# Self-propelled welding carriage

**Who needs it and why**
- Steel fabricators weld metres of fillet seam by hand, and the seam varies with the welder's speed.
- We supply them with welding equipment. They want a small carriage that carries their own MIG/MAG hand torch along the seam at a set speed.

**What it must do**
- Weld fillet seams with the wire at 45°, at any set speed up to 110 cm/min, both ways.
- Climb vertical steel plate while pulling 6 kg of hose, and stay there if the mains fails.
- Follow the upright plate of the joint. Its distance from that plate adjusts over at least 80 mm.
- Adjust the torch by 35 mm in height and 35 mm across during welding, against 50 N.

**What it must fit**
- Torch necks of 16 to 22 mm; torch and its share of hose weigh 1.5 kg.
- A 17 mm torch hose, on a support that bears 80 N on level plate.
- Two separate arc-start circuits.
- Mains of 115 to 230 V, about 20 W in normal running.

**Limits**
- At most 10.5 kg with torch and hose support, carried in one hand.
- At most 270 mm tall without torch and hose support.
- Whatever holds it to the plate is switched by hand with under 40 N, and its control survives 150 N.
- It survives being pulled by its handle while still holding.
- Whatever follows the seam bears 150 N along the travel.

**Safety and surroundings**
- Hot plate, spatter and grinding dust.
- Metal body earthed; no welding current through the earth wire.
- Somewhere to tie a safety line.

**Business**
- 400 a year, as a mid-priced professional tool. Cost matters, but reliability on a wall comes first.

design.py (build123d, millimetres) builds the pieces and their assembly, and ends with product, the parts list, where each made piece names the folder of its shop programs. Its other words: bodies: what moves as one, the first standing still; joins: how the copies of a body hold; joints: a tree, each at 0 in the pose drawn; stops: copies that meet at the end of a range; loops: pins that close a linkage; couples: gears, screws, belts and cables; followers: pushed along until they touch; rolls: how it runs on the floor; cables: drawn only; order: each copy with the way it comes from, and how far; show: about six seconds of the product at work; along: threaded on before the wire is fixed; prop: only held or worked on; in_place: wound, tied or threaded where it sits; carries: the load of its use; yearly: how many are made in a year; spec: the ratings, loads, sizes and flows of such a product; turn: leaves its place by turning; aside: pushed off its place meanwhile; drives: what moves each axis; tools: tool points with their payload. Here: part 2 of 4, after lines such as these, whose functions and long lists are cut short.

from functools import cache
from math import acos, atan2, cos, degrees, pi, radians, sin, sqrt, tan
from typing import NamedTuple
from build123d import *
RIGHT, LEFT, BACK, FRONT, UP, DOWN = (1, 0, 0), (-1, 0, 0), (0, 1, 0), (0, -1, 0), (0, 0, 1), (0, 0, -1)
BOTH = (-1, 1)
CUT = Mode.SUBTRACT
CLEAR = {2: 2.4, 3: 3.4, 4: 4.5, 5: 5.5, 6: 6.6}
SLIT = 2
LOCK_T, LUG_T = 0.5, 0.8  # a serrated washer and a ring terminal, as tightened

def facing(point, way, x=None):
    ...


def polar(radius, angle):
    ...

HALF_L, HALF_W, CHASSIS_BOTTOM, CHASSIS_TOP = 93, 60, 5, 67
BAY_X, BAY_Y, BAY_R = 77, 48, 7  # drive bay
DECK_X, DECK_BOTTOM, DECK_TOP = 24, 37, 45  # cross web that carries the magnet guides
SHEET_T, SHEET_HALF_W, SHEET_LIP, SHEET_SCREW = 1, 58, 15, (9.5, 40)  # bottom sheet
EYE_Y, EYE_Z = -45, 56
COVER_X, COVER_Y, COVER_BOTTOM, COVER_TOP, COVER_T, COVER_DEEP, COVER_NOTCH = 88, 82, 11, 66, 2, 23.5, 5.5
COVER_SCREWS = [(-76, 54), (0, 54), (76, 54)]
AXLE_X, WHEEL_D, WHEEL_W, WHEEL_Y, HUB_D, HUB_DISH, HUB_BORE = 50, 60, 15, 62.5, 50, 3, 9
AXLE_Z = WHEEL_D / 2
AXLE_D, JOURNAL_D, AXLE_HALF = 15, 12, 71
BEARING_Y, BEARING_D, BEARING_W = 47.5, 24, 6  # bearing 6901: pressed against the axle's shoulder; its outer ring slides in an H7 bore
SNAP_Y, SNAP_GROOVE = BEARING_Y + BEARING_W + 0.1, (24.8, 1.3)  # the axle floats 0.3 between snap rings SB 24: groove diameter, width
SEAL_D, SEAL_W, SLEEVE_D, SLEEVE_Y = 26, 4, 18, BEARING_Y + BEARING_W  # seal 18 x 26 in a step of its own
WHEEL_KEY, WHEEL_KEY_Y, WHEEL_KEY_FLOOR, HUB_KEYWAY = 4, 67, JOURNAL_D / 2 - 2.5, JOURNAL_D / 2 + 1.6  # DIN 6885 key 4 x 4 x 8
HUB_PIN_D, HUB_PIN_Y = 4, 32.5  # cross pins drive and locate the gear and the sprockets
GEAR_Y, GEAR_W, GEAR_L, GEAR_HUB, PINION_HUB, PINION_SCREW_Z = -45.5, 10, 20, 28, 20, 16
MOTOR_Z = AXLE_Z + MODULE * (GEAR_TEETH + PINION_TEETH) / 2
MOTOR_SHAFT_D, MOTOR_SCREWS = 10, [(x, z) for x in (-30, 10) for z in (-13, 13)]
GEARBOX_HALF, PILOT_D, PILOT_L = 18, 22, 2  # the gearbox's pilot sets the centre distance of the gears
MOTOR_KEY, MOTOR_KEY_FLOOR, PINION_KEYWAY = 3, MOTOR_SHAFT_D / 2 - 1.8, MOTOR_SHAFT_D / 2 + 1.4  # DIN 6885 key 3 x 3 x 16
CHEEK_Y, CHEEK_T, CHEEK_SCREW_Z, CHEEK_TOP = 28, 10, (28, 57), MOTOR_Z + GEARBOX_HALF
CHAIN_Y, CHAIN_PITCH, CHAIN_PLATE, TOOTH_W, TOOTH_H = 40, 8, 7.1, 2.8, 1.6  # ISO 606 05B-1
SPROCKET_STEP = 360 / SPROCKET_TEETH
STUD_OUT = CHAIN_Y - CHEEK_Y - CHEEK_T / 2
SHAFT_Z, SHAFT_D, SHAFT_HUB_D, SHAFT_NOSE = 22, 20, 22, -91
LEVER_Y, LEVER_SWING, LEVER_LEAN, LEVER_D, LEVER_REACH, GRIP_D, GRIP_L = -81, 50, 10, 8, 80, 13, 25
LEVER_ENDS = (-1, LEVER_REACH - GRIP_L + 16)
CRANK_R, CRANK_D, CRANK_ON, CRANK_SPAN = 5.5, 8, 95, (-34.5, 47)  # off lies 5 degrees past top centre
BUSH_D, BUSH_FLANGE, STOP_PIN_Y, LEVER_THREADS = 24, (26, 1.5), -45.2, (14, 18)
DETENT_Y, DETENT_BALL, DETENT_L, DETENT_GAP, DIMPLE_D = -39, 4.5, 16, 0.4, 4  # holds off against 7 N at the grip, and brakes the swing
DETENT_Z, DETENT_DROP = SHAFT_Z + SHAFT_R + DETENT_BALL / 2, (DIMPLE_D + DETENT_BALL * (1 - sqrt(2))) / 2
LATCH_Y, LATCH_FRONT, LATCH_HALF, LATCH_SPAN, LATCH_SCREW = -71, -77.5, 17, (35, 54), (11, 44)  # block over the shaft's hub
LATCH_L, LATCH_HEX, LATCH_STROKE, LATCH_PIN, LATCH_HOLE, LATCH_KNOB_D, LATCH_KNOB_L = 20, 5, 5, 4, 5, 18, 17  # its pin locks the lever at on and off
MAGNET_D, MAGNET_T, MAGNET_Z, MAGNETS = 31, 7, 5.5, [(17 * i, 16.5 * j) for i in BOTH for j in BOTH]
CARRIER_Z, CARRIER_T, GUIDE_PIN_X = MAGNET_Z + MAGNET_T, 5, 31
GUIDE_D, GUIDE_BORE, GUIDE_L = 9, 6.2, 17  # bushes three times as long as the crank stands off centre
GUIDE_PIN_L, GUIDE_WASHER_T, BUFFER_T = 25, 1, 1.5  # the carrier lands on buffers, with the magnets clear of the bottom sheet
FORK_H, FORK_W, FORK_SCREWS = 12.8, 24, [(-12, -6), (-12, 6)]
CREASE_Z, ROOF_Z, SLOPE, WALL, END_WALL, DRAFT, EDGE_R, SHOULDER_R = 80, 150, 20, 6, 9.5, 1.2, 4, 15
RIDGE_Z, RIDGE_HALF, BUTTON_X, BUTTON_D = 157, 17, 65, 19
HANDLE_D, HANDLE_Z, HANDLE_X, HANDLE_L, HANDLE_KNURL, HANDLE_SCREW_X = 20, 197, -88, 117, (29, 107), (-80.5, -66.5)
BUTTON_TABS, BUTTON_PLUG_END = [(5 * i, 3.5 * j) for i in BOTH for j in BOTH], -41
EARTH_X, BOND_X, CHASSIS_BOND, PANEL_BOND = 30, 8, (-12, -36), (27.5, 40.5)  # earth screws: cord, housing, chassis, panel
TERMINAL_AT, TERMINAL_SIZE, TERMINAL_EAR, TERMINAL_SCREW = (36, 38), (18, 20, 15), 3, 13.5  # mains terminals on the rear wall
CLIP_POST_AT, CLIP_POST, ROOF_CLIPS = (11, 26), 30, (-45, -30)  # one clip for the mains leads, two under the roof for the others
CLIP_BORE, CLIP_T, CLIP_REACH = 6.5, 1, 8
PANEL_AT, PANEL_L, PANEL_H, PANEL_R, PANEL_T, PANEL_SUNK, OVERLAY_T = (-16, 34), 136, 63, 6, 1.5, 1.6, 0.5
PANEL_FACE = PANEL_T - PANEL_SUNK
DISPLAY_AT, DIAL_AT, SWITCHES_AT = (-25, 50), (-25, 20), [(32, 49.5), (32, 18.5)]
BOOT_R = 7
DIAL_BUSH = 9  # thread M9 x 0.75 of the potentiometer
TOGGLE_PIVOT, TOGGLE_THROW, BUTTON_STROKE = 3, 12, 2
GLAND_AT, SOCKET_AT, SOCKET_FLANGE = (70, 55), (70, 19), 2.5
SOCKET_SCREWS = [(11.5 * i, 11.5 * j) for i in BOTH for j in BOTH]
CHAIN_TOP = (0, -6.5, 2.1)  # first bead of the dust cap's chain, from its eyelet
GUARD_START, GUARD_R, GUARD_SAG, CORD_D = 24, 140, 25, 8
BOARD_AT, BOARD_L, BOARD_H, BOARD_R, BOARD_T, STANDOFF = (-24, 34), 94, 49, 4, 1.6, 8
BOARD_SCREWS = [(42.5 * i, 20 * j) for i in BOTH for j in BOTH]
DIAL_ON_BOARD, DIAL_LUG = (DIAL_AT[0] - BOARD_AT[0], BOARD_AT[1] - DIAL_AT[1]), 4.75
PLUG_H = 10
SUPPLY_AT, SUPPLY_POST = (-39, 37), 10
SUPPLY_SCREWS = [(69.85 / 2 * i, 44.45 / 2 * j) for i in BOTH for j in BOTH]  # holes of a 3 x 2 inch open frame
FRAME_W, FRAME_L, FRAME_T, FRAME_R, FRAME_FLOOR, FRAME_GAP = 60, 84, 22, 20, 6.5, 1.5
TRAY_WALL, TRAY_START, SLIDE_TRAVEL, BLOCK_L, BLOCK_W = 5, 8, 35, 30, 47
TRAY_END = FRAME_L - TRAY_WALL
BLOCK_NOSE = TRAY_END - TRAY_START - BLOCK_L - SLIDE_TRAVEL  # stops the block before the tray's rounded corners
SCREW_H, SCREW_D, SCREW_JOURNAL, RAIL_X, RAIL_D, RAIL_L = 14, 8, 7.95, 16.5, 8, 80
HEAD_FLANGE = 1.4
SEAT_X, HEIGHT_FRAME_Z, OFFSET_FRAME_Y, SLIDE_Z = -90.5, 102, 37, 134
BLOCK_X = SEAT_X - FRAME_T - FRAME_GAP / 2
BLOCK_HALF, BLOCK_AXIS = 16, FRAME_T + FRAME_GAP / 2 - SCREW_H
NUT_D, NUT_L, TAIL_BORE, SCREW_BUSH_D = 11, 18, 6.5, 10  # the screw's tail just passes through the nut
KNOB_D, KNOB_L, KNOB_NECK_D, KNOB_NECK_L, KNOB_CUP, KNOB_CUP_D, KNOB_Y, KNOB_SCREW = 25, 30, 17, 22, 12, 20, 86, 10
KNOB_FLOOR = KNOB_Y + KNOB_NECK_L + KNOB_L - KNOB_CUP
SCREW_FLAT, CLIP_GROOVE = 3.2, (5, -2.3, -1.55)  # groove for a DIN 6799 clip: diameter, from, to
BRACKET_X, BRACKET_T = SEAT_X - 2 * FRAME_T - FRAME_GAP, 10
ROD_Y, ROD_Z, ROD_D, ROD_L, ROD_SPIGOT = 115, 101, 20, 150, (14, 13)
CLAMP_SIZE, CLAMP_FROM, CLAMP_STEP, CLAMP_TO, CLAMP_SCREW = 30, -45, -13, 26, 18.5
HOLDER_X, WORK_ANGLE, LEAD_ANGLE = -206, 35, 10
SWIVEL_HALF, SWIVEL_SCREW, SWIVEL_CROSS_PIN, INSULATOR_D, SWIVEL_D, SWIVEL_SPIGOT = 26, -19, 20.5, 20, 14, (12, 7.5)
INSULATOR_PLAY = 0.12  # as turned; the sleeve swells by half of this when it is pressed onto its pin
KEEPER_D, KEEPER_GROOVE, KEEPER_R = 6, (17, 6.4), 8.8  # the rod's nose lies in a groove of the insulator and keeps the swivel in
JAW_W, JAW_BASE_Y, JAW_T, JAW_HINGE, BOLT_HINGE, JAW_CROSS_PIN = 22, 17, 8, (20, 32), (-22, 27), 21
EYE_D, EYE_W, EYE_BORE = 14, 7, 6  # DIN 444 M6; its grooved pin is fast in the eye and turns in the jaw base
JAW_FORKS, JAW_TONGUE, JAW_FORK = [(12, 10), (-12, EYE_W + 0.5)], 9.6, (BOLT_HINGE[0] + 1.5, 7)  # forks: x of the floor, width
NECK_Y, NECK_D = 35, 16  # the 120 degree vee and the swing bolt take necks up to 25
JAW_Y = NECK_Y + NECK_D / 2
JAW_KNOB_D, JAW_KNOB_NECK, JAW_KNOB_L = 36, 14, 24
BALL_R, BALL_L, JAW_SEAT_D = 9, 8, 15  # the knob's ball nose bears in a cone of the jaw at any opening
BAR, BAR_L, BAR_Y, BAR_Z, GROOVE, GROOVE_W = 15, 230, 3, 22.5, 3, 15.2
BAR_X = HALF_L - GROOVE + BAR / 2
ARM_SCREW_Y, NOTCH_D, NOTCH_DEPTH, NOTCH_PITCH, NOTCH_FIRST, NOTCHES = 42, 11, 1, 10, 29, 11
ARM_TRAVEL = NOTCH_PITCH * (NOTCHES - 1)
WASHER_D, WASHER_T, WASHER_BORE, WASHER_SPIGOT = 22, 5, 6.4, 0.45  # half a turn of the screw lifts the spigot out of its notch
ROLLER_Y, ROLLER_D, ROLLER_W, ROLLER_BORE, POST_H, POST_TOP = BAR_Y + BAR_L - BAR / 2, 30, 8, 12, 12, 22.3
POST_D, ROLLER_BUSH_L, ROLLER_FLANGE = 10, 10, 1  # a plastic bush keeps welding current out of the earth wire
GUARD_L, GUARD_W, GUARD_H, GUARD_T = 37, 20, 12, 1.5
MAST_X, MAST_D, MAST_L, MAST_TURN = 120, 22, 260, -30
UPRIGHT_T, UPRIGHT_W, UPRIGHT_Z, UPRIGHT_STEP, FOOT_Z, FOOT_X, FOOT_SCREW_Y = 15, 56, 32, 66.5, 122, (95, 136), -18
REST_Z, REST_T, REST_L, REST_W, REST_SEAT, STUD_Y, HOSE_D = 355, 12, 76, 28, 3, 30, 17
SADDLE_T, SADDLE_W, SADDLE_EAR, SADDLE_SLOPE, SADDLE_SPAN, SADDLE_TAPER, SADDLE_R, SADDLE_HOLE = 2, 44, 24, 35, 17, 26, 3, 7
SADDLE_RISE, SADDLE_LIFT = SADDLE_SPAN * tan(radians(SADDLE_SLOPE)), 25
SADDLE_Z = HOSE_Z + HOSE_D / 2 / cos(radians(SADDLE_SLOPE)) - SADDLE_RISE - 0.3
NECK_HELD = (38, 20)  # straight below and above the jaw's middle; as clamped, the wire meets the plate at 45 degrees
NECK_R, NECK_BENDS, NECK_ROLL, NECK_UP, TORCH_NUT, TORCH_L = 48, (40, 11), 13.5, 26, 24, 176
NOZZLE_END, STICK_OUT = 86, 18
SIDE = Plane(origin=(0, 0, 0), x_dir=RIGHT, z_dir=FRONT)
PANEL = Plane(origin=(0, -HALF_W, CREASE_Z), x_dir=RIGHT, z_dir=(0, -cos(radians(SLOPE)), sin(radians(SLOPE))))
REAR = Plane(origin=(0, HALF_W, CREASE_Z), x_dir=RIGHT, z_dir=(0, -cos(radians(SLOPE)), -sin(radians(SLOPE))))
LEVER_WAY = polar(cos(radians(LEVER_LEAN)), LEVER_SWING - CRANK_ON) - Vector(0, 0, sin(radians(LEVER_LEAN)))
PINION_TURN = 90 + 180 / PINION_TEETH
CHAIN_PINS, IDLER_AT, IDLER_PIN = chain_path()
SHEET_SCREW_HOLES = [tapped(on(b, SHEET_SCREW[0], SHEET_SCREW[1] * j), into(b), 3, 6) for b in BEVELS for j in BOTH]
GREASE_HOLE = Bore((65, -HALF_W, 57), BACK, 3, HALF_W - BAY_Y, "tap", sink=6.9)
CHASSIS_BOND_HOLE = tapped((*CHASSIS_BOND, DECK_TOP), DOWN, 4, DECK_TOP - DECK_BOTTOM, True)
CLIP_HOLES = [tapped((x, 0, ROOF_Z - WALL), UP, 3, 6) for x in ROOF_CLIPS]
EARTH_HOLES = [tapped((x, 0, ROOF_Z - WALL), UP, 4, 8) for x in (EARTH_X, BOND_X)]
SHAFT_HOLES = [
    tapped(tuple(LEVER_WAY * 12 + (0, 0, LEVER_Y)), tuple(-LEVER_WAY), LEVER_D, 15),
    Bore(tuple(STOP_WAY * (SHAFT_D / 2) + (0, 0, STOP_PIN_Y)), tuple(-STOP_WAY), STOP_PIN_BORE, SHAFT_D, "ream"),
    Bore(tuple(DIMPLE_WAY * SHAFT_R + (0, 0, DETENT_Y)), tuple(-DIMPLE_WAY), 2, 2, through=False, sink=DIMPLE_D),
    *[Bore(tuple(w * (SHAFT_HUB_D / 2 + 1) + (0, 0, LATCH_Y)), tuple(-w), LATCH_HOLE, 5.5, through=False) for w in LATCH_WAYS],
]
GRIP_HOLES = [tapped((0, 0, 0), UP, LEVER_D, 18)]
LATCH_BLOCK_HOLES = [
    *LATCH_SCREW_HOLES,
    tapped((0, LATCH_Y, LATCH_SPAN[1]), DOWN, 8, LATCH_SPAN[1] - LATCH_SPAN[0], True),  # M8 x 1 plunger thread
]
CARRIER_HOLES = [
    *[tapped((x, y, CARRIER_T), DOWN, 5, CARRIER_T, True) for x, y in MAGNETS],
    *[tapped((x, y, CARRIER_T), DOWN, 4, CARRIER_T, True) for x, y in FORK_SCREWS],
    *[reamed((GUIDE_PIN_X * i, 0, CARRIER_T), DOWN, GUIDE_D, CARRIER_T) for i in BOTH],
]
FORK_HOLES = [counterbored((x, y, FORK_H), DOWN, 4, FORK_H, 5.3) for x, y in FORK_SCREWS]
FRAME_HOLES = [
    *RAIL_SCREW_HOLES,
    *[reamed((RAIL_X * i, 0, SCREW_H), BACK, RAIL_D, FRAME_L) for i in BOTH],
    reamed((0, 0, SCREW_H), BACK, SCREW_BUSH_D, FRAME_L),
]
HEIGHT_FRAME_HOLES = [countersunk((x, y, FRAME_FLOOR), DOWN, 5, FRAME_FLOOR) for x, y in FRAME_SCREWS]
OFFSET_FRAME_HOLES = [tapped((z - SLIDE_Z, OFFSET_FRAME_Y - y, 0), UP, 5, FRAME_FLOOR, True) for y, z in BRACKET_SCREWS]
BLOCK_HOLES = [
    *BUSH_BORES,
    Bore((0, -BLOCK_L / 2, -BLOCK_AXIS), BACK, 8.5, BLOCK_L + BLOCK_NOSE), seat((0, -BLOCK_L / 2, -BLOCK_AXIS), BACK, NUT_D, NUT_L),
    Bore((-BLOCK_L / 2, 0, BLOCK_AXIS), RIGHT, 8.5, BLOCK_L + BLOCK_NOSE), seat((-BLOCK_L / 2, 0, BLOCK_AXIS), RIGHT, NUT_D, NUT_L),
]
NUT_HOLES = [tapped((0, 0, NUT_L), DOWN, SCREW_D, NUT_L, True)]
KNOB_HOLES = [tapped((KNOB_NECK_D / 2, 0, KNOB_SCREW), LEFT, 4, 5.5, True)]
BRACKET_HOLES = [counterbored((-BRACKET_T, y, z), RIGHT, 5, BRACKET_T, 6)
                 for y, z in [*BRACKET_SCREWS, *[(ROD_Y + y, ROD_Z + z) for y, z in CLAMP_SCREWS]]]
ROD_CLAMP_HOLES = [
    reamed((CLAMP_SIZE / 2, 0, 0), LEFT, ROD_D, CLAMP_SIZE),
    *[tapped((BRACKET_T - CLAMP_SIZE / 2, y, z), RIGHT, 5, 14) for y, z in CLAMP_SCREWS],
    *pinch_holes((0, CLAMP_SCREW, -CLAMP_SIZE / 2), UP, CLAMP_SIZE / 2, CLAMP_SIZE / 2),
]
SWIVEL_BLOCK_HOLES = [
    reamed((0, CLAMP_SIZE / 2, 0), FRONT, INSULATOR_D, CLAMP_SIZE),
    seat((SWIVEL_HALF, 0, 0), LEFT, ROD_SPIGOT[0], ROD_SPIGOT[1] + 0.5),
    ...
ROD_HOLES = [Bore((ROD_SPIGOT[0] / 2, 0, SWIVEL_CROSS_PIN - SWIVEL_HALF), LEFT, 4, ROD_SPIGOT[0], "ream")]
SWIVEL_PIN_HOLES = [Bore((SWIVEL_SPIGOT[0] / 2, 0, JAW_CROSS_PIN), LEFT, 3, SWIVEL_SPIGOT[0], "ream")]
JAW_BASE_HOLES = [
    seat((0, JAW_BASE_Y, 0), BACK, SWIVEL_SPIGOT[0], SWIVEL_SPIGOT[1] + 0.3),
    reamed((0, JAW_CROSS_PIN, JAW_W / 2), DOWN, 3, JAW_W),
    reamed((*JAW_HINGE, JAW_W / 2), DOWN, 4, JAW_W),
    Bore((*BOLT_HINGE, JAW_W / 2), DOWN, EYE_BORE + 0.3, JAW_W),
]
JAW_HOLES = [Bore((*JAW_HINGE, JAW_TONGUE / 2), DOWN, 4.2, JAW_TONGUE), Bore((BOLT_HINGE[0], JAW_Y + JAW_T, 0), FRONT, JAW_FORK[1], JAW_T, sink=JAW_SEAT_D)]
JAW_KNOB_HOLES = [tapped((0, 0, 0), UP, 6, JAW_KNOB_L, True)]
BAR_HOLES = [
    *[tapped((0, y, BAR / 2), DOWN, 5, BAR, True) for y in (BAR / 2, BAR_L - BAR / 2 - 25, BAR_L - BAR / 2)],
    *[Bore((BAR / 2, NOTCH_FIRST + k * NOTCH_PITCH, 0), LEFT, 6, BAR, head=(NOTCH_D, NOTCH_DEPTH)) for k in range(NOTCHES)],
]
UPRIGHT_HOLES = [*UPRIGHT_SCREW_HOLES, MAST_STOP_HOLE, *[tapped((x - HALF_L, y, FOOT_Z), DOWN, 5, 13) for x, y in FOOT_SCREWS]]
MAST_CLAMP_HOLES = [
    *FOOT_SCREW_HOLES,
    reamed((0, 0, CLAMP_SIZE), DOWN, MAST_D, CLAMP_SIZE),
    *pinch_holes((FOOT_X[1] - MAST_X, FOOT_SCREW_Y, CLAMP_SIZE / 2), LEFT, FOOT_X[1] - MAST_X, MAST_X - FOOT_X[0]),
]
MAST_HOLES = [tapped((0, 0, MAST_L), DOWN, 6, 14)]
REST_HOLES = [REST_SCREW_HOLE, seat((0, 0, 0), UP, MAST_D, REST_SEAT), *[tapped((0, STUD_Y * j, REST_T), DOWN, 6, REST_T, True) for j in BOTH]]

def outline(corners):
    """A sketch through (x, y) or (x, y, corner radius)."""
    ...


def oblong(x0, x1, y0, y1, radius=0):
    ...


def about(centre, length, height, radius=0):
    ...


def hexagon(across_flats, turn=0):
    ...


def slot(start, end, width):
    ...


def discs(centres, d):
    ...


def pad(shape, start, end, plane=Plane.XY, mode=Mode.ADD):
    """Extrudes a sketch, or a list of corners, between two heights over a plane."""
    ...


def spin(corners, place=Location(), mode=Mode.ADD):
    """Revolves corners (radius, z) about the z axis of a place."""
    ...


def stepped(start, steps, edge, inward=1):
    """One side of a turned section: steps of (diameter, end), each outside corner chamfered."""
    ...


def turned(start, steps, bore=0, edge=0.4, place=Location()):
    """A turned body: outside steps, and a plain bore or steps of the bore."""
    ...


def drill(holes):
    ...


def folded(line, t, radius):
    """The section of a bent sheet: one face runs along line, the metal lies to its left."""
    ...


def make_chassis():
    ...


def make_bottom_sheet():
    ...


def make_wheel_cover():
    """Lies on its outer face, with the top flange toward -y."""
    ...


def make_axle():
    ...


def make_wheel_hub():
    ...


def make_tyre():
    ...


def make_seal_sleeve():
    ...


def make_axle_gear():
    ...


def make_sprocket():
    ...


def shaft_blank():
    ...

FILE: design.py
def make_eccentric_shaft():
    with BuildPart() as part:
        add(shaft_blank())
        pad(discs([(0, 0)], SHAFT_HUB_D), *CRANK_SPAN, mode=CUT)
        pad(discs([(CRANK_R, 0)], CRANK_D), *CRANK_SPAN)
        drill(SHAFT_HOLES)
    return part.part


def make_shaft_bush():
    length = HALF_W - BAY_Y
    with BuildPart() as part:
        turned(0, [(BUSH_D + 0.06, length - BUSH_FLANGE[1]), (BUSH_FLANGE[0] - 0.1, length)], SHAFT_D, 0.2)
    return part.part


def make_magnet_lever():
    with BuildPart() as part:
        turned(LEVER_ENDS[0], [(LEVER_D, LEVER_ENDS[1])], edge=0.8)
    return part.part


def make_lever_grip():
    with BuildPart() as part:
        turned(0, [(GRIP_D, GRIP_L)], edge=0.8)
        drill(GRIP_HOLES)
    return part.part


def make_latch_block():
    with BuildPart() as part:
        pad(oblong(-LATCH_HALF, LATCH_HALF, LATCH_FRONT, -HALF_W, 1), *LATCH_SPAN)
        drill(LATCH_BLOCK_HOLES)
    return part.part


def make_magnet_carrier():
    half = [(33, 33, 12), (GUIDE_PIN_X + 7.5, 0, 20), (33, -33, 12)]
    with BuildPart() as part:
        pad([(x * i, y * i, r) for i in BOTH for x, y, r in half], 0, CARRIER_T)
        drill(CARRIER_HOLES)
    return part.part


def make_guide_bush():
    with BuildPart() as part:
        turned(0, [(GUIDE_D + 0.04, GUIDE_L)], GUIDE_BORE, 0.3)
    return part.part


def make_lift_fork():
    throat = CRANK_D + 0.1  # the crank slides between fork and carrier
    with BuildPart() as part:
        pad([(-24, 0), (-6, 0), (-6, throat, 3.5), (10, throat, 1), (10, FORK_H, 1), (-24, FORK_H, 1)], -FORK_W / 2, FORK_W / 2, SIDE)
        drill(FORK_HOLES)
    return part.part


# Cross slide


def slide_frame(mounting_holes):
    half, inner = FRAME_W / 2, FRAME_W / 2 - TRAY_WALL
    pad([(-half, 0, 1), (half, 0, 1), (half, FRAME_L, FRAME_R), (-half, FRAME_L, FRAME_R)], 0, FRAME_T)
    pad([(-inner, TRAY_START, 4.5), (inner, TRAY_START, 4.5), *[(inner * i, TRAY_END, FRAME_R - TRAY_WALL) for i in (1, -1)]], FRAME_FLOOR, FRAME_T, mode=CUT)
    drill(FRAME_HOLES + mounting_holes)


def make_height_frame():
    with BuildPart() as part:
        slide_frame(HEIGHT_FRAME_HOLES)
    return part.part


def make_offset_frame():
    with BuildPart() as part:
        slide_frame(OFFSET_FRAME_HOLES)
    return part.part


def make_cross_block():
    x, y = BLOCK_W / 2, BLOCK_L / 2
    side = [(x, -y, 3.5), (x, y, 3.5), (7, y, 4.2), (7, y + BLOCK_NOSE, 1)]
    half = [(x * i, y, r) for i in (1, -1) for x, y, r in side[::i]]
    with BuildPart() as part:
        pad(half, -BLOCK_HALF, 0)
        pad([(y, x, r) for x, y, r in half[::-1]], 0, BLOCK_HALF)
        drill(BLOCK_HOLES)
    return part.part


def make_slide_nut():
    with BuildPart() as part:
        turned(0, [(NUT_D + 0.05, NUT_L)])
        drill(NUT_HOLES)
    return part.part


def make_tail_bush():
    with BuildPart() as part:
        turned(-1.5, [(13, 0), (SCREW_BUSH_D + 0.04, TRAY_START - 0.5)], TAIL_BORE, 0.3)
    return part.part


def make_head_bush():
    """Bears the lead screw's journal; its flange takes the knob's thrust."""
    with BuildPart() as part:
        turned(0.2 - TRAY_WALL, [(SCREW_BUSH_D + 0.04, 0), (KNOB_NECK_D, HEAD_FLANGE)], SCREW_D, 0.3)
    return part.part


def make_lead_screw():
    with BuildPart() as part:
        turned(-4.5, [(TAIL_BORE - 0.1, TRAY_START + 0.2), (SCREW_D, TRAY_END), (SCREW_JOURNAL, KNOB_FLOOR - 3), (6, KNOB_FLOOR + 9)])
        spin(oblong(CLIP_GROOVE[0] / 2, SCREW_D, *CLIP_GROOVE[1:]), mode=CUT)
        pad(oblong(SCREW_FLAT, SCREW_D, -SCREW_D, SCREW_D), KNOB_Y + KNOB_SCREW - 4, KNOB_Y + KNOB_SCREW + 4, mode=CUT)
    return part.part


def make_slide_knob():
    top = KNOB_NECK_L + KNOB_L
    with BuildPart() as part:
        turned(0, [(KNOB_NECK_D, KNOB_NECK_L), (KNOB_D, top)], [(SCREW_D, top - KNOB_CUP), (KNOB_CUP_D, top)], 0.8)
        drill(KNOB_HOLES)
    return part.part


# Bracket, rod and torch holder


def make_bracket():
    top, bottom, nose, toe = SLIDE_Z + FRAME_W / 2, SLIDE_Z - FRAME_W / 2, ROD_Y + CLAMP_STEP - 0.1, ROD_Z - CLAMP_SIZE / 2
    with BuildPart() as part:
        pad([(-19, bottom, FRAME_R), (36, bottom, 8), (54, toe, 8), (nose, toe, 2), (nose, 114, 3), (51, top, 16), (-19, top, FRAME_R)],
            -BRACKET_T, 0, Plane.YZ)
        drill(BRACKET_HOLES)
    return part.part


def make_rod_clamp():
    half = CLAMP_SIZE / 2
    with BuildPart() as part:
        pad(oblong(CLAMP_FROM, CLAMP_TO, -half, half, 1), -half, half, Plane.YZ)
        pad(oblong(CLAMP_FROM, CLAMP_STEP, -half, half), -half, BRACKET_T - half, Plane.YZ, CUT)
        drill(ROD_CLAMP_HOLES)
        pad(oblong(-half, half, 0, CLAMP_TO), -SLIT / 2, SLIT / 2, mode=CUT)
    return part.part


def make_rod():
    with BuildPart() as part:
        turned(KEEPER_R - SWIVEL_HALF, [(KEEPER_D, -ROD_SPIGOT[1]), (ROD_SPIGOT[0] - 0.02, 0), (ROD_D - 0.06, ROD_L)], edge=0.6)
        drill(ROD_HOLES)
    return part.part


def make_swivel_block():
    half = CLAMP_SIZE / 2
    with BuildPart() as part:
        pad(oblong(-SWIVEL_HALF, SWIVEL_HALF, -half, half, 1), -half, half, SIDE)
        drill(SWIVEL_BLOCK_HOLES)
        pad(oblong(-SWIVEL_HALF, 0, -half, half), -SLIT / 2, SLIT / 2, mode=CUT)
    return part.part


def make_insulator():
    with BuildPart() as part:
        turned(-CLAMP_SIZE / 2 - 0.5, [(INSULATOR_D - INSULATOR_PLAY, CLAMP_SIZE / 2), (JAW_W, JAW_BASE_Y)], SWIVEL_D)
        spin(oblong(KEEPER_GROOVE[0] / 2, INSULATOR_D, -KEEPER_GROOVE[1] / 2, KEEPER_GROOVE[1] / 2), mode=CUT)
    return part.part


def make_swivel_pin():
    with BuildPart() as part:
        turned(-CLAMP_SIZE / 2, [(SWIVEL_D + 0.08, JAW_BASE_Y), (SWIVEL_SPIGOT[0] - 0.02, JAW_BASE_Y + SWIVEL_SPIGOT[1])])
        drill(SWIVEL_PIN_HOLES)
    return part.part


def make_jaw_base():
    apex, flank, end = NECK_Y - NECK_D / 2 / cos(radians(30)), 13 * tan(radians(30)), BOLT_HINGE[0] - 5.5
    with BuildPart() as part:
        pad([(end, JAW_BASE_Y, 1), (26, JAW_BASE_Y, 1), (26, 37, 5), (14, 37, 1), (13, apex + flank, 4.5), (0, apex, 4.5),
             (-13, apex + flank, 1), (end, apex + flank, 1)], -JAW_W / 2, JAW_W / 2)
        for x, width in JAW_FORKS:
            pad(oblong(x, 3 * x, JAW_BASE_Y, JAW_Y), -width / 2, width / 2, mode=CUT)
        drill(JAW_BASE_HOLES)
    return part.part


def make_jaw():
    (x, y), back, tip = JAW_HINGE, JAW_Y + JAW_T, BOLT_HINGE[0] - 9
    with BuildPart() as part:
        pad([(tip, JAW_Y, 1), (x - 5, JAW_Y, 4.5), (x - 5, y - 5, 4.5), (x + 5, y - 5, 4.5), (x + 5, back, 13), (tip, back, 1)], -JAW_W / 2, JAW_W / 2)
        for j in BOTH:
            pad(oblong(y - 6, y + 7, JAW_TONGUE / 2 * j, JAW_W * j), 0, x + 6, Plane.YZ, CUT)
        pad(slot((tip, 0), (JAW_FORK[0], 0), JAW_FORK[1]), -back, -JAW_Y, SIDE, CUT)
        drill(JAW_HOLES)
    return part.part


def make_jaw_knob():
    with BuildPart() as part:
        with Locations((0, 0, BALL_L)):
            Sphere(BALL_R, -90, 0, align=None)
        split(bisect_by=Plane.XY)
        spin([(0, BALL_L), (BALL_R, BALL_L), (BALL_R, JAW_KNOB_NECK), *stepped(JAW_KNOB_NECK, [(JAW_KNOB_D, JAW_KNOB_L)], 1), (0, JAW_KNOB_L)])
        drill(JAW_KNOB_HOLES)
    return part.part


# Guide arms


def make_guide_bar():
    with BuildPart() as part:
        pad(oblong(-BAR / 2, BAR / 2, 0, BAR_L), -BAR / 2, BAR / 2)
        pad(slot((NOTCH_FIRST, 0), (NOTCH_FIRST + ARM_TRAVEL, 0), CLEAR[6]), -BAR, BAR, Plane.YZ, CUT)
        drill(BAR_HOLES)
    return part.part


def make_notch_washer():
    with BuildPart() as part:
        turned(0, [(WASHER_D, WASHER_T)], WASHER_BORE, 0.3)
        spin(oblong(WASHER_BORE / 2, NOTCH_D / 2 - 0.1, -WASHER_SPIGOT, 1))
    return part.part


def make_roller_post():
    with BuildPart() as part:
        turned(0, [(BAR, POST_H), (POST_D - 0.06, POST_TOP)], CLEAR[5])
    return part.part


def make_roller():
    r, bore = ROLLER_D / 2, ROLLER_BORE / 2
    with BuildPart() as part:
        spin([(bore + 0.3, 0), (r, 0, 3), (r, ROLLER_W, 3), (bore + 0.3, ROLLER_W), (bore, ROLLER_W - 0.3), (bore, 0.3)])
    return part.part


def make_roller_guard():
    """Lies on its back."""
    half = GUARD_L / 2
    with BuildPart() as part:
        pad(folded([(-half, GUARD_H), (-half, 0), (half, 0), (half, GUARD_H)], GUARD_T, GUARD_T), -GUARD_W / 2, GUARD_W / 2, SIDE)
        pad(discs([(0, 0)], CLEAR[5]), 0, GUARD_T, mode=CUT)
    return part.part


# Hose mast


def make_upright():
    with BuildPart() as part:
        pad(oblong(-UPRIGHT_W / 2, UPRIGHT_W / 2, UPRIGHT_Z, FOOT_Z, 1), 0, UPRIGHT_T, Plane.YZ)
        pad(oblong(-UPRIGHT_W, UPRIGHT_W, UPRIGHT_STEP, FOOT_Z), 0, FOOT_X[0] - HALF_L, Plane.YZ, CUT)  # clears the rating plate
        drill(UPRIGHT_HOLES)
    return part.part


def make_mast_clamp():
    with BuildPart() as part:
        pad(oblong(FOOT_X[0] - MAST_X, FOOT_X[1] - MAST_X, FOOT_SCREW_Y - 7, UPRIGHT_W / 2, 1.5), 0, CLAMP_SIZE)
        drill(MAST_CLAMP_HOLES)
        pad(oblong(-SLIT / 2, SLIT / 2, -UPRIGHT_W, 0), 0, CLAMP_SIZE, mode=CUT)
    return part.part


def make_mast():
    with BuildPart() as part:
        turned(0, [(MAST_D - 0.06, MAST_L)], edge=0.6)
        drill(MAST_HOLES)
    return part.part


def make_hose_rest():
    with BuildPart() as part:
        pad(about((0, 0), REST_W, REST_L, 3), 0, REST_T)
        drill(REST_HOLES)
    return part.part


def make_hose_saddle():
    end, taper = REST_L / 2, SADDLE_TAPER
    with BuildPart() as part:
        line = [(-end, 0), (-SADDLE_SPAN, 0), (0, SADDLE_RISE), (SADDLE_SPAN, 0), (end, 0)]
        pad(folded(line, SADDLE_T, SADDLE_R), -SADDLE_W / 2, SADDLE_W / 2, Plane.YZ)
        for i in BOTH:
            for j in BOTH:
                pad([(SADDLE_W / 2 * i, taper * j), (SADDLE_W / 2 * i, end * j), (SADDLE_EAR / 2 * i, end * j)], 0, SADDLE_T, mode=CUT)
        pad(discs([(0, STUD_Y * j) for j in BOTH], SADDLE_HOLE), 0, SADDLE_T, mode=CUT)
    return part.part


def make_controller():
    with BuildPart() as part:
        pad(about((0, 0), BOARD_L, BOARD_H, BOARD_R), 0, BOARD_T)
        pad(discs(BOARD_SCREWS, 3.2), 0, BOARD_T, mode=CUT)
        for i in BOTH:
            pad(about((DIAL_ON_BOARD[0] + DIAL_LUG * i, DIAL_ON_BOARD[1]), 1.8, 1.1, 0.5), 0, BOARD_T, mode=CUT)  # for the potentiometer's lugs
    return part.part


# Standard parts


def shank(size, length):
    return [(0, -length), (0.38 * size, -length), (size / 2, 0.12 * size - length)]


def make_cap_screw(size, length):
    head, key = {4: (7, 3), 5: (8.5, 4), 6: (10, 5)}[size]
    with BuildPart() as part:
        spin([*shank(size, length), (size / 2, 0), (head / 2, 0), (head / 2, size - 0.4), (head / 2 - 0.4, size), (0, size)])
        pad(hexagon(key), 0.45 * size, size, mode=CUT)
    return part.part


def make_button_screw(size, length):
    head, high, key = {2: (4, 1.6, 1.3), 3: (5.7, 1.65, 2), 4: (7.6, 2.2, 2.5), 6: (10.5, 3.3, 4)}[size]
    with BuildPart() as part:
        spin([*shank(size, length), (size / 2, 0), (head / 2, 0), (head / 2, 0.2 * high), (0.36 * head, 0.8 * high, 0.4 * size), (0.6 * key, high), (0, high)])
        pad(hexagon(key), 0.4 * high, high, mode=CUT)
    return part.part


def make_countersunk_screw(size, length):
    with BuildPart() as part:
        spin([*shank(size, length), (size / 2, -0.62 * size), (1.12 * size, 0), (0, 0)])
        pad(hexagon({3: 2, 5: 3, 6: 4}[size]), -0.4 * size, 0, mode=CUT)
    return part.part


def make_set_screw(size, length):
    with BuildPart() as part:
        spin([*shank(size, length), (size / 2, 0), (0, 0)])
        pad(hexagon(size / 2), -size / 2, 0, mode=CUT)
    return part.part


def make_pin(d, length, start=0):
    with BuildPart() as part:
        turned(start, [(d, start + length)], edge=d / 10)
    return part.part


def make_spring_pin(d, length):
    """As it sits, squeezed to the size of its hole."""
    with BuildPart() as part:
        spin([(0.3 * d, 0), *stepped(0, [(d, length)], d / 12), (0.3 * d, length)])
        pad(oblong(0, d, -0.15, 0.15), 0, length, mode=CUT)
    return part.part


def make_ring(bore, d, t):
    with BuildPart() as part:
        spin(oblong(bore / 2, d / 2, 0, t))
    return part.part


def make_nut(bore, across_flats, high, collar=0):
    with BuildPart() as part:
        pad(hexagon(across_flats, 30), 0, high)
        if collar:
            spin([(0, high), (0.47 * across_flats, high), (0.4 * across_flats, high + collar), (0, high + collar)])
        pad(discs([(0, 0)], bore), 0, high + collar, mode=CUT)
    return part.part


def make_thumb_nut():
    with BuildPart() as part:
        turned(0, [(12, 7.8), (24, 13.8)], 6, 0.3)
    return part.part


def make_e_clip():
    with BuildPart() as part:
        spin(oblong(2.5, 5.5, 0, 0.7))
        pad(oblong(0, 6, -2.05, 2.05), 0, 0.7, mode=CUT)
    return part.part


def make_snap_ring():
    r = SNAP_GROOVE[0] / 2
    with BuildPart() as part:
        spin(oblong(r - 1.75, r, 0, 1.2))
        pad(oblong(0, r, -2.5, 2.5), 0, 1.2, mode=CUT)
    return part.part


def make_detent_plunger():
    nose = DETENT_GAP - DETENT_BALL / 2
    with BuildPart() as part:
        turned(nose, [(8, nose + DETENT_L)], edge=0.7)
        pad(discs([(0, 0)], DETENT_BALL + 0.05), nose, DETENT_BALL, mode=CUT)
        pad(hexagon(4), nose + DETENT_L - 3, nose + DETENT_L, mode=CUT)
    return part.part


def make_detent_ball():
    with BuildPart() as part:
        Sphere(DETENT_BALL / 2, rotation=(90, 0, 0))
    return part.part


def make_latch_plunger():
    with BuildPart() as part:
        turned(0, [(8, LATCH_L)], edge=0.7)
        pad(hexagon(10), LATCH_L, LATCH_L + LATCH_HEX)
        pad(discs([(0, 0)], LATCH_PIN + 0.04), 0, LATCH_L + LATCH_HEX, mode=CUT)
    return part.part


def make_latch_pin():
    """The pin with its pull knob."""
    knob = LATCH_L + LATCH_HEX + 0.3
    with BuildPart() as part:
        turned(-LATCH_STROKE, [(LATCH_PIN, knob), (LATCH_KNOB_D, knob + LATCH_KNOB_L)], edge=0.5)
    return part.part


def make_roller_bush():
    with BuildPart() as part:
        turned(0, [(18, ROLLER_FLANGE), (ROLLER_BORE, ROLLER_BUSH_L)], POST_D + 0.04, 0.2)
    return part.part


def make_key(size, length):
    with BuildPart() as part:
        pad(slot((0, (size - length) / 2), (0, (length - size) / 2), size), 0, size, Plane.YZ)
    return part.part


def make_guide_pin():
    with BuildPart() as part:
        turned(-GUIDE_PIN_L - 9.5, [(5, -GUIDE_PIN_L), (5.98, 0), (10, 4.5)], edge=0.2)
        pad(hexagon(3), 2, 4.5, mode=CUT)
    return part.part


def make_eye_bolt():
    with BuildPart() as part:
        spin([*shank(6, 10.5), (3, 0), (8.5, 0), (8.5, 2), (4, 5.5), (0, 5.5)])
        with Locations((0, 0, 15)):
            Torus(11, 3, rotation=(90, 0, 0))
    return part.part


def make_swing_bolt():
    with BuildPart() as part:
        pad(discs([(0, 0)], EYE_D), -EYE_W / 2, EYE_W / 2, SIDE)
        turned(4, [(6, 50)])
        pad(discs([(0, 0)], EYE_BORE), -EYE_W / 2, EYE_W / 2, SIDE, CUT)
    return part.part


def make_clamp_lever():
    with BuildPart() as part:
        spin([*shank(6, 28), (3, 0), (5.5, 0), (5.5, 5), (7, 5), (6.5, 22, 2), (0, 22)])
        for x, z, wide, high in ((3, 15.5, 9, 9), (30, 18.5, 8, 6.5), (56, 23, 10, 6)):
            with BuildSketch(Plane.YZ.offset(x)):
                with Locations((0, z)):
                    RectangleRounded(wide, high, 2.5)
        loft()
        pad(hexagon(3), 20, 22, mode=CUT)
    return part.part


def make_shaft_seal():
    r, lip = SEAL_D / 2, SLEEVE_D / 2 - 0.15
    with BuildPart() as part:
        spin([(r, 0), (r, SEAL_W), (lip + 0.8, SEAL_W), (lip, 1.8), (lip, 1.2), (lip + 1.2, 1.2), (lip + 1.6, 3), (r - 1.3, 3), (r - 1.3, 0)])
    return part.part


def make_magnet():
    with BuildPart() as part:
        spin([(5.7, 0), (MAGNET_D / 2, 0, 0.4), (MAGNET_D / 2, MAGNET_T, 0.4), (2.75, MAGNET_T), (2.75, 2.95)])
    return part.part


def make_chain():
    links = list(zip(CHAIN_PINS, CHAIN_PINS[1:] + CHAIN_PINS[:1]))
    inner, outer = (Sketch([slot(a, b, CHAIN_PLATE).face() for a, b in links[k::2]]) for k in (0, 1))
    with BuildPart() as part:
        pad(discs(CHAIN_PINS, 5), -1.55, 1.55)
        for plates, start in ((inner, 1.55), (inner, -2.4), (outer, 2.4), (outer, -3.25)):
            pad(plates, start, start + 0.85)
        pad(discs(CHAIN_PINS, 2.3), -4.1, 4.1)
    return part.part


def make_gearmotor():
    """The mounting face is z = 0; the motor lies along -x, with its encoder at the tail."""
    motor = facing((-38, 2, -17), LEFT)
    with BuildPart() as part:
        pad(oblong(-38, 20, -GEARBOX_HALF, GEARBOX_HALF, 5), -26, 0)
        turned(-1, [(PILOT_D - 0.02, PILOT_L)], edge=0.3)
        pad(oblong(-38, 12, -14, 17, 8), -33, -26)
        turned(0, [(31, 57), (24, 59), (30, 70)], edge=1, place=motor)
        pad(oblong(-106, -99, 15, 22), -25, -9)  # six-pole plug of motor and encoder
        pad(discs([(0, 0)], MOTOR_SHAFT_D + 0.04), -20, PILOT_L, mode=CUT)
        pad(discs(MOTOR_SCREWS, 4), -9, 0, mode=CUT)
    return part.part


def make_gearmotor_shaft():
    with BuildPart() as part:
        turned(-19.9, [(MOTOR_SHAFT_D - 0.02, 22.5)])
        pad(slot((0, 5.9), (0, 19.1), MOTOR_KEY), MOTOR_KEY_FLOOR, MOTOR_SHAFT_D, Plane.YZ, CUT)
    return part.part


def make_supply():
    with BuildPart() as part:
        pad(about((0, 0), 76.2, 50.8, 1), 0, 1.6)  # 3 x 2 inch open frame
        pad(discs(SUPPLY_SCREWS, 3.2), 0, 1.6, mode=CUT)
        pad(oblong(-13, 9, -11, 11, 2), 1.6, 20)  # transformer
        pad(oblong(-10, 20, 19, 21), 1.6, 20)  # heat sink
        pad(oblong(12, 26, -20, -8, 1), 1.6, 14)  # mains filter
        pad(discs([(19, 6)], 16), 1.6, 21)
        pad(discs([(-21, y) for y in (-11, 0, 11)], 8), 1.6, 16)
        for i in BOTH:
            pad(about((33 * i, 0), 7, 12), 1.6, 13)  # 24 V and mains plugs
    return part.part


def make_plug(poles):
    with BuildPart() as part:
        pad(about((0, 0), 2.5 * poles + 2.4, 5.8), 0, 7)
        pad(about((0, 0), 2.5 * poles + 0.8, 4.2), 7, PLUG_H)
        pad(about((0, 2.9), 1.2, 1.4), 3, 7, mode=CUT)  # key
    return part.part


def make_display():
    with BuildPart() as part:
        pad(about((0, 0), 32, 14), 0, STANDOFF)
        for x in (-10, 0, 10):
            bars = [about((x, y), 3.8, 1) for y in (-4.6, 0, 4.6)] + [about((x + 2.6 * i, 2.3 * j), 1, 3.6) for i in BOTH for j in BOTH]
            pad(Sketch([outline(bar).face() for bar in bars]), STANDOFF, STANDOFF + 0.3)
    return part.part


def make_potentiometer():
    """z = 0 is the overlay's face."""
    behind = -PANEL_T - OVERLAY_T
    with BuildPart() as part:
        pad(about((0, 0), 12, 11.4, 1), -STANDOFF - OVERLAY_T, behind)
        pad(discs([(0, 0)], DIAL_BUSH), behind, 4)
        pad(discs([(0, 0)], 6.04), behind - 3, 4, mode=CUT)
    return part.part


def make_potentiometer_shaft():
    with BuildPart() as part:
        turned(-4.9, [(6, 16)])
        pad(oblong(1.5, 4, -4, 4), 7, 16, mode=CUT)
    return part.part


def make_speed_knob():
    with BuildPart() as part:
        spin([(6.7, 0.6), (10, 0.6), (10, 3), (8.6, 4), (7.6, 21), (0, 21), (0, 16), (3, 16), (3, 4.3), (6, 4.3), (6.7, 2.5)])
        pad(oblong(1.5, 3.5, -3, 3), 7.5, 16)
        pad([(-2, 9), (2, 9), (0, 12.5)], 0.6, 3)
        pad(discs([polar(9.2, 30 * k) for k in range(12)], 2.4), 5, 21, mode=CUT)
    return part.part


def make_knob_cap():
    with BuildPart() as part:
        spin([(0, 21), (7.4, 21), (7.4, 23, 1), (0, 23)])
    return part.part


def make_toggle_switch():
    behind = -PANEL_T - OVERLAY_T
    with BuildPart() as part:
        pad(about((0, 0), 13, 8), behind - 10, behind)
        spin([(0, behind), (3, behind), (3, 5), (2.3, 5), (1.35, TOGGLE_PIVOT), (2, TOGGLE_PIVOT - 2), (0, TOGGLE_PIVOT - 2)])
        for x in (-4.7, 0, 4.7):
            pad(about((x, 0), 0.8, 2), behind - 14, behind - 10)
    return part.part


def make_toggle_lever():
    with BuildPart() as part:
        spin([(0, TOGGLE_PIVOT - 1), (1.25, TOGGLE_PIVOT - 1), (1.6, 15, 1.2), (0, 15)])
    return part.part


def make_switch_boot():
    with BuildPart() as part:
        pad([(x, y, 1.5) for x, y in hexagon(19)], 0, 4.5)
        with Locations((0, 0, TOGGLE_PIVOT)):
            Sphere(BOOT_R, 0, 90, align=None)
        pad(discs([(0, 0)], 6), 0, TOGGLE_PIVOT + BOOT_R, mode=CUT)
    return part.part


def make_boot_tip():
    """The part of the boot that is stretched over the lever and leans with it."""
    with BuildPart() as part:
        spin([(1.3, 8), (4.1, 8), (3.4, 18, 3), (0, 18), (0, 15), (1.4, 15)])
        with Locations((0, 0, TOGGLE_PIVOT)):
            Sphere(BOOT_R, mode=CUT)
    return part.part


def make_power_button():
    with BuildPart() as part:
        spin([(0, -30), (8.5, -30), (8.5, -18), (BUTTON_D / 2, -18), (BUTTON_D / 2, 0), (11, 0), (11, 0.8), (9.5, 2), (9, 2), (9, 1),
              (6, 1), (6, -8 - BUTTON_STROKE), (0, -8 - BUTTON_STROKE)])
        for tab in BUTTON_TABS:
            pad(about(tab, 0.8, 2.8), -35, -30)
    return part.part


def make_button_plug():
    """Shrouds the button's base and tabs."""
    with BuildPart() as part:
        turned(BUTTON_PLUG_END, [(20, -24)], [(0, -30), (17, -24)])
        for tab in BUTTON_TABS:
            pad(about(tab, 0.8, 2.8), -35.5, -30, mode=CUT)
    return part.part


def make_terminal_block():
    """Two poles, each with a cage at the upper and the lower face."""
    length, height, deep = TERMINAL_SIZE
    with BuildPart() as part:
        pad(about((0, 0), length, height, 1), 0, deep)
        pad(slot((-TERMINAL_SCREW, 0), (TERMINAL_SCREW, 0), 8), 0, TERMINAL_EAR)
        pad(discs([(TERMINAL_SCREW * i, 0) for i in BOTH], CLEAR[3]), 0, TERMINAL_EAR, mode=CUT)
        for i in BOTH:
            for j in BOTH:
                pad(about((4 * i, 5 * j), 5, 6, 1), deep, deep + 1.5)  # push buttons
    return part.part


def make_cable_clip():
    """The leads run along x, beside the screw."""
    r = CLIP_BORE / 2 + CLIP_T
    with BuildPart() as part:
        pad(oblong(-4, 4, -4, CLIP_REACH), 0, 1.5 * CLIP_T)
        pad(discs([(CLIP_REACH, r)], 2 * r), -4, 4, Plane.YZ)
        pad(discs([(CLIP_REACH, r)], CLIP_BORE), -4, 4, Plane.YZ, CUT)
        pad(discs([(0, 0)], CLEAR[3]), 0, 1.5 * CLIP_T, mode=CUT)
    return part.part

def make_cord_gland():
    """M16 gland; its bend guard sags toward -y with the cord."""
    sag = Axis((0, -GUARD_R, GUARD_START), RIGHT)
    with BuildPart() as part:
        turned(-8, [(16, 0), (19, GUARD_START)])
        pad([(x, y, 2) for x, y in hexagon(22, 30)], 0, 5)
        pad([(x, y, 3) for x, y in hexagon(22, 30)], 7, 19)
        revolve(Plane.XY.offset(GUARD_START) * discs([(0, 0)], 11), sag, GUARD_SAG)
        for k in range(8):
            place = Pos(sag.position) * Rot(GUARD_SAG * (k + 0.6) / 8, 0, 0) * Pos(0, GUARD_R, 0) * Rot(0, 8, 0)
            spin([(0, -2.1), (10.6 - k / 2, -2.1, 1.5), (10.6 - k / 2, 2.1, 1.5), (0, 2.1)], place)
        pad(discs([(0, 0)], CORD_D + 0.4), -8, GUARD_START, mode=CUT)
        revolve(Plane.XY.offset(GUARD_START) * discs([(0, 0)], CORD_D + 0.8), sag, GUARD_SAG + 2, mode=CUT)
    return part.part


def make_arc_socket():
    with BuildPart() as part:
        pad(about((0, 0), 30, 30, 3), 0, SOCKET_FLANGE)
        turned(-9, [(18.5, 0), (22, 16)], [(0, 6), (18, 16)])
        pad(discs(SOCKET_SCREWS, CLEAR[3]), 0, SOCKET_FLANGE, mode=CUT)
        pad(discs([(2.5 * i, 2.5 * j) for i in BOTH for j in BOTH], 2), -13, -9)
    return part.part


def make_arc_plug():
    with BuildPart() as part:
        turned(6, [(27, 12), (25, 14), (27, 21), (22, 27), (24, 35), (19, 39), (22, 46), (15, 56)], [(22, 16), (0, 56)], 0.8)
        for j in BOTH:
            pad(oblong(1 * j, 5 * j, -14, 14, 1), 48, 55)
            pad(discs([(10.5 * j, 51.5)], 4.5), -8, 8, Plane.YZ)
    return part.part


def make_cap_eyelet():
    with BuildPart() as part:
        pad(slot((0, 0), CHAIN_TOP[:2], 5.6), 0, 0.5)
        pad(discs([(0, 0)], 3.2), 0, 0.5, mode=CUT)
    return part.part


def make_socket_cap():
    """Dust cap with its bead chain; the origin is the top bead."""
    cap = Vector(14, -8, -53)
    tail = cap + (0, 0, 12)
    with BuildPart() as part:
        turned(-1, [(1.2, tail.length + 1)], edge=0.1, place=facing((0, 0, 0), tail))
        with Locations(*[tail * (k / 10) for k in range(10)]):
            Sphere(1.6)
        turned(-5, [(26, 3), (22, 5), (6, 7)], [(22, 2), (0, 7)], 0.8, facing(cap, FRONT))
    return part.part


def make_earth_lug(size):
    with BuildPart() as part:
        spin(oblong(size / 2 + 0.15, size, 0, LUG_T))
        pad(oblong(size - 1, 13, -2, 2), 0, LUG_T)
        pad(oblong(7, 13, -2, 2), LUG_T, 4)
    return part.part


# Torch: the neck runs along z through the jaw


NECK_END = Rot(0, 0, NECK_ROLL) * Pos(NECK_R, 0, -NECK_HELD[0]) * Rot(0, -NECK_BENDS[0], 0) * Pos(-NECK_R, 0, 0) * Rot(180, 0, 0)
NECK_ROOT = Rot(0, 0, NECK_ROLL) * Pos(NECK_R, 0, NECK_HELD[1]) * Rot(0, NECK_BENDS[1], 0) * Pos(-NECK_R, 0, 0)
TORCH_GRIP = [(-30, 58), (-8, 56), (4, 36), (13, 62), (6, 110), (-7, 136), (-30, 138)]


def make_torch_neck():
    with BuildPart() as part:
        pad(discs([(0, 0)], NECK_D), -NECK_HELD[0], NECK_HELD[1])
        for k, straight, angle in zip(BOTH, NECK_HELD, NECK_BENDS):
            bend = Axis(polar(NECK_R, NECK_ROLL) + (0, 0, straight * k), polar(k, NECK_ROLL + 90))
            revolve(Plane.XY.offset(straight * k) * discs([(0, 0)], NECK_D), bend, angle)
        spin([(0, 0), (NECK_D / 2, 0), (NECK_D / 2, NECK_UP), (14, NECK_UP, 2), (18, NECK_UP + TORCH_NUT), (0, NECK_UP + TORCH_NUT)], NECK_ROOT)
        pad(discs([polar(17.5, 36 * k) for k in range(10)], 4.5), NECK_UP, NECK_UP + TORCH_NUT - 4, Plane(NECK_ROOT), CUT)
    return part.part


def make_torch_nozzle():
    end, wire = NOZZLE_END, NOZZLE_END + STICK_OUT
    with BuildPart() as part:
        spin([(0, 14), (11, 14), (11, end - 16), (9, end), (7.5, end), (7.5, end - 12), (3, end - 12), (2.5, end), (0.6, end), (0.6, wire), (0, wire)])
    return part.part


@cache
def torch_body():
    rows = [(0, 18, 18.5), (16, 19.5, 22), (45, 17, 21), (85, 14, 17.5), (125, 15, 18), (158, 17.5, 19), (TORCH_L, 16.5, 17)]
    with BuildPart() as part:
        for z, across, deep in rows:
            with BuildSketch(Plane.XY.offset(z)):
                Ellipse(across, deep)
        loft()
    return part.part


def make_torch_handle():
    with BuildPart() as part:
        add(torch_body())
        pad(TORCH_GRIP, -40, 40, Plane.YZ, CUT)
        for z in (24, 40):
            pad(about((0, z), 8, 10, 2), 19, 30, SIDE, CUT)
        pad(oblong(16, 40, 24, 92), -5, 5, Plane.YZ, CUT)
    return part.part


def make_torch_grip():
    with BuildPart() as part:
        add(torch_body())
        pad(TORCH_GRIP, -40, 40, Plane.YZ, Mode.INTERSECT)
        for z in range(66, 132, 7):
            pad([(-24, z - 2.5), (-14.5, z), (-24, z + 2.5)], -40, 40, Plane.YZ, CUT)
    return part.part


def make_torch_trigger():
    with BuildPart() as part:
        pad([(16, 24), (23, 24, 2), (25, 70, 20), (30, 92, 2), (16, 92)], -5, 5, Plane.YZ)
    return part.part


def make_torch_ball():
    with BuildPart() as part:
        spin([(0, 0), (15, 0), (14, 4, 1), (0, 4)])
    return part.part


SPRING_TILT, SPRING_L = Pos(0, 0, 6) * Rot(-30, 14, 0), 48


def make_hose_spring():
    ribs = [(13 - k * 0.42 - drop, 5 * k + z) for k in range(1, 9) for drop, z in ((0, 0), (1, 0.5), (1, 1.5), (0.1, 2))]
    with BuildPart() as part:
        spin([(0, -14), (11, -14), *ribs, (9.5, SPRING_L), (0, SPRING_L)], SPRING_TILT)
        split(bisect_by=Plane.XY.offset(4))
    return part.part


# Places


def head_of(hole):
    """Where a screw sits in its counterbore or countersink."""
    size = hole.d if hole.kind == "tap" else next(m for m, d in CLEAR.items() if d == hole.d)
    sunk = hole.sink / 2 - 1.12 * size if hole.sink else hole.head[1]
    return over(hole, -sunk)


def over(hole, height):
    return facing(Vector(hole.at) - Vector(hole.way) * height, -Vector(hole.way))


def on_panel(spot, height=0):
    return PANEL.location * Pos(*spot, height)


FLIP = Rot(180, 0, 0)
AXLES = [facing((AXLE_X, 0, AXLE_Z), BACK, UP), facing((-AXLE_X, 0, AXLE_Z), BACK, UP) * Rot(0, 0, SPROCKET_STEP / 2)]
CORNERS = [axle * side for axle in AXLES for side in (FLIP, Location())]
MOTOR = facing((AXLE_X, CHEEK_T / 2 - CHEEK_Y, MOTOR_Z), FRONT, RIGHT)
PINION = facing((AXLE_X, GEAR_Y, MOTOR_Z), BACK, UP) * Rot(0, 0, -PINION_TURN)
STUD = facing((IDLER_AT.X, CHAIN_Y - STUD_OUT, IDLER_AT.Y), BACK, RIGHT)
IDLER = facing((IDLER_AT.X, CHAIN_Y, IDLER_AT.Y), BACK, ((IDLER_PIN - IDLER_AT).X, 0, (IDLER_PIN - IDLER_AT).Y))
SHAFT = facing((0, 0, SHAFT_Z), BACK, UP) * Rot(0, 0, CRANK_ON)
LEVER = SHAFT * facing((0, 0, LEVER_Y), LEVER_WAY)
FORK = Pos(0, 0, CARRIER_Z + CARRIER_T)
DETENT = Pos(0, DETENT_Y, DETENT_Z)
LATCH = Pos(0, LATCH_Y, LATCH_SPAN[1] - LATCH_L)
GUIDE_PINS = [facing((GUIDE_PIN_X * i, 0, DECK_BOTTOM - GUIDE_WASHER_T - GUIDE_PIN_L), DOWN) for i in BOTH]
HANDLE = facing((HANDLE_X, 0, HANDLE_Z), RIGHT, UP)
BOARD = on_panel(BOARD_AT, PANEL_FACE - STANDOFF) * FLIP
DIAL = on_panel(DIAL_AT, PANEL_FACE + OVERLAY_T)
SWITCHES = [on_panel(spot, PANEL_FACE + OVERLAY_T) * Rot(0, 0, turn) for spot, turn in zip(SWITCHES_AT, (0, 90))]
SOCKET, GLAND, BUTTON = on_panel(SOCKET_AT), on_panel(GLAND_AT), Pos(BUTTON_X, 0, RIDGE_Z)
LUGS = [facing(EARTH_HOLES[0].at, DOWN, polar(1, 45)), facing(EARTH_HOLES[1].at, DOWN, polar(1, -45)) * Pos(0, 0, LUG_T),
        facing(CHASSIS_BOND_HOLE.at, UP, LEFT), facing(EARTH_HOLES[1].at, DOWN, LEFT)]
PANEL_LUG = on_panel(PANEL_BOND, PANEL_FACE - STANDOFF) * FLIP * Rot(0, 0, 45)
EYELET = SOCKET * Pos(*SOCKET_SCREWS[2], SOCKET_FLANGE)
CAP = Pos((EYELET * Pos(CHAIN_TOP)).position)
SUPPLY = REAR.location * Pos(*SUPPLY_AT, WALL + SUPPLY_POST)
TERMINAL, POST = REAR.location * Pos(*TERMINAL_AT, WALL), REAR.location * Pos(*CLIP_POST_AT, WALL)
CLIPS = [POST * Pos(0, 0, CLIP_POST), *[facing(h.at, DOWN, (i, 0, 0)) for h, i in zip(CLIP_HOLES, BOTH)]]
SLIDES = [facing((SEAT_X, 0, HEIGHT_FRAME_Z), LEFT, FRONT), facing((BRACKET_X, OFFSET_FRAME_Y, SLIDE_Z), RIGHT, UP)]
SPINDLES = [slide * facing((0, 0, SCREW_H), BACK, LEFT) for slide in SLIDES]
BLOCK = facing((BLOCK_X, 0, SLIDE_Z), LEFT, FRONT)
BRACKET = Pos(BRACKET_X, 0, 0)
ROD_CLAMP = Pos(BRACKET_X - BRACKET_T + CLAMP_SIZE / 2, ROD_Y, ROD_Z)
HOLDER = Pos(HOLDER_X, ROD_Y, ROD_Z) * Rot(WORK_ANGLE, 0, 0)
JAW = HOLDER * Rot(0, LEAD_ANGLE, 0)
SWIVEL = JAW * facing((0, 0, 0), BACK, UP)
BOLT = JAW * facing((*BOLT_HINGE, 0), BACK, RIGHT)
TORCH = JAW * Pos(0, NECK_Y, 0)
TORCH_HANDLE = TORCH * NECK_ROOT * Pos(0, 0, NECK_UP + TORCH_NUT) * Rot(0, 0, -62)
TORCH_TAIL = TORCH_HANDLE * Pos(0, 0, TORCH_L)
ARM_SCREWS = [facing(((BAR_X + BAR / 2) * i, ARM_SCREW_Y, BAR_Z), (i, 0, 0)) for i in BOTH]
POSTS = [Pos(BAR_X * i, ROLLER_Y, BAR_Z + BAR / 2) for i in BOTH]
FOOT = Pos(MAST_X, 0, FOOT_Z)
MAST = Pos(MAST_X, 0, 0) * Rot(0, 0, MAST_TURN)
THUMB_NUTS = [MAST * Pos(0, STUD_Y * j, SADDLE_Z + SADDLE_T) for j in BOTH]
LEVERS = [ROD_CLAMP * facing((0, CLAMP_SCREW, -CLAMP_SIZE / 2), DOWN, FRONT),
          HOLDER * facing((SWIVEL_SCREW, 0, -CLAMP_SIZE / 2), DOWN, polar(1, 20)),
          FOOT * facing((FOOT_X[1] - MAST_X, FOOT_SCREW_Y, CLAMP_SIZE / 2), RIGHT, DOWN)]


def copies(piece, places):
    return [place * piece for place in places]


if __name__ == "__main__":
    assembly = Compound(children=[
        Location() * make_chassis(),  # Chassis-1
        Location() * make_bottom_sheet(),  # Bottom sheet-1
        *copies(make_button_screw(3, 6), [over(h, SHEET_T) for h in SHEET_SCREW_HOLES]),  # Sheet screw
        facing((0, COVER_Y + COVER_T, 0), FRONT, LEFT) * make_wheel_cover(),  # Wheel cover-1
        *copies(make_ring(4.3, 8, COVER_Y - HALF_W), [facing((x, HALF_W, z), BACK) for x, z in COVER_SCREWS]),  # Cover spacer
        *copies(make_button_screw(4, 30), [facing((x, COVER_Y + COVER_T, z), BACK) for x, z in COVER_SCREWS]),  # Cover screw
        *copies(make_eye_bolt(), [facing((HALF_L * i, EYE_Y, EYE_Z), (i, 0, 0), BACK) for i in BOTH]),  # Safety eye
        head_of(GREASE_HOLE) * make_countersunk_screw(3, 10),  # Grease screw-1

        *copies(make_axle(), AXLES),  # Axle
        *copies(make_ring(JOURNAL_D, 15.8, BEARING_W), [c * Pos(0, 0, BEARING_Y) for c in CORNERS]),  # Bearing inner ring
        *copies(make_ring(16, BEARING_D, BEARING_W), [c * Pos(0, 0, BEARING_Y) for c in CORNERS]),  # Bearing outer ring
        *copies(make_snap_ring(), [c * Pos(0, 0, SNAP_Y + 0.05) for c in CORNERS]),  # Snap ring
        *copies(make_shaft_seal(), [c * Pos(0, 0, HALF_W - SEAL_W) for c in CORNERS]),  # Shaft seal
        *copies(make_seal_sleeve(), [c * Pos(0, 0, SLEEVE_Y) for c in CORNERS]),  # Seal sleeve
        *copies(make_key(4, 8), [c * Pos(WHEEL_KEY_FLOOR, 0, WHEEL_KEY_Y) for c in CORNERS]),  # Wheel key
        *copies(make_wheel_hub(), [c * Pos(0, 0, WHEEL_Y) for c in CORNERS]),  # Wheel hub
        *copies(make_tyre(), [c * Pos(0, 0, WHEEL_Y) for c in CORNERS]),  # Tyre
        *copies(make_ring(4.3, 8, LOCK_T), [c * Pos(0, 0, WHEEL_Y + WHEEL_W - HUB_DISH) for c in CORNERS]),  # Wheel lock washer
        *copies(make_button_screw(4, 12), [c * Pos(0, 0, WHEEL_Y + WHEEL_W - HUB_DISH + LOCK_T) for c in CORNERS]),  # Wheel screw
        *copies(make_sprocket(), [a * Pos(0, 0, CHAIN_Y) * FLIP for a in AXLES]),  # Sprocket
        AXLES[0] * Pos(0, 0, GEAR_Y) * make_axle_gear(),  # Axle gear-1
        *copies(make_spring_pin(HUB_PIN_D, 24), [a * facing((-12, 0, HUB_PIN_Y), RIGHT) for a in AXLES]),  # Sprocket pin
        AXLES[0] * facing((-13, 0, -HUB_PIN_Y), RIGHT) * make_spring_pin(HUB_PIN_D, 26),  # Gear pin-1
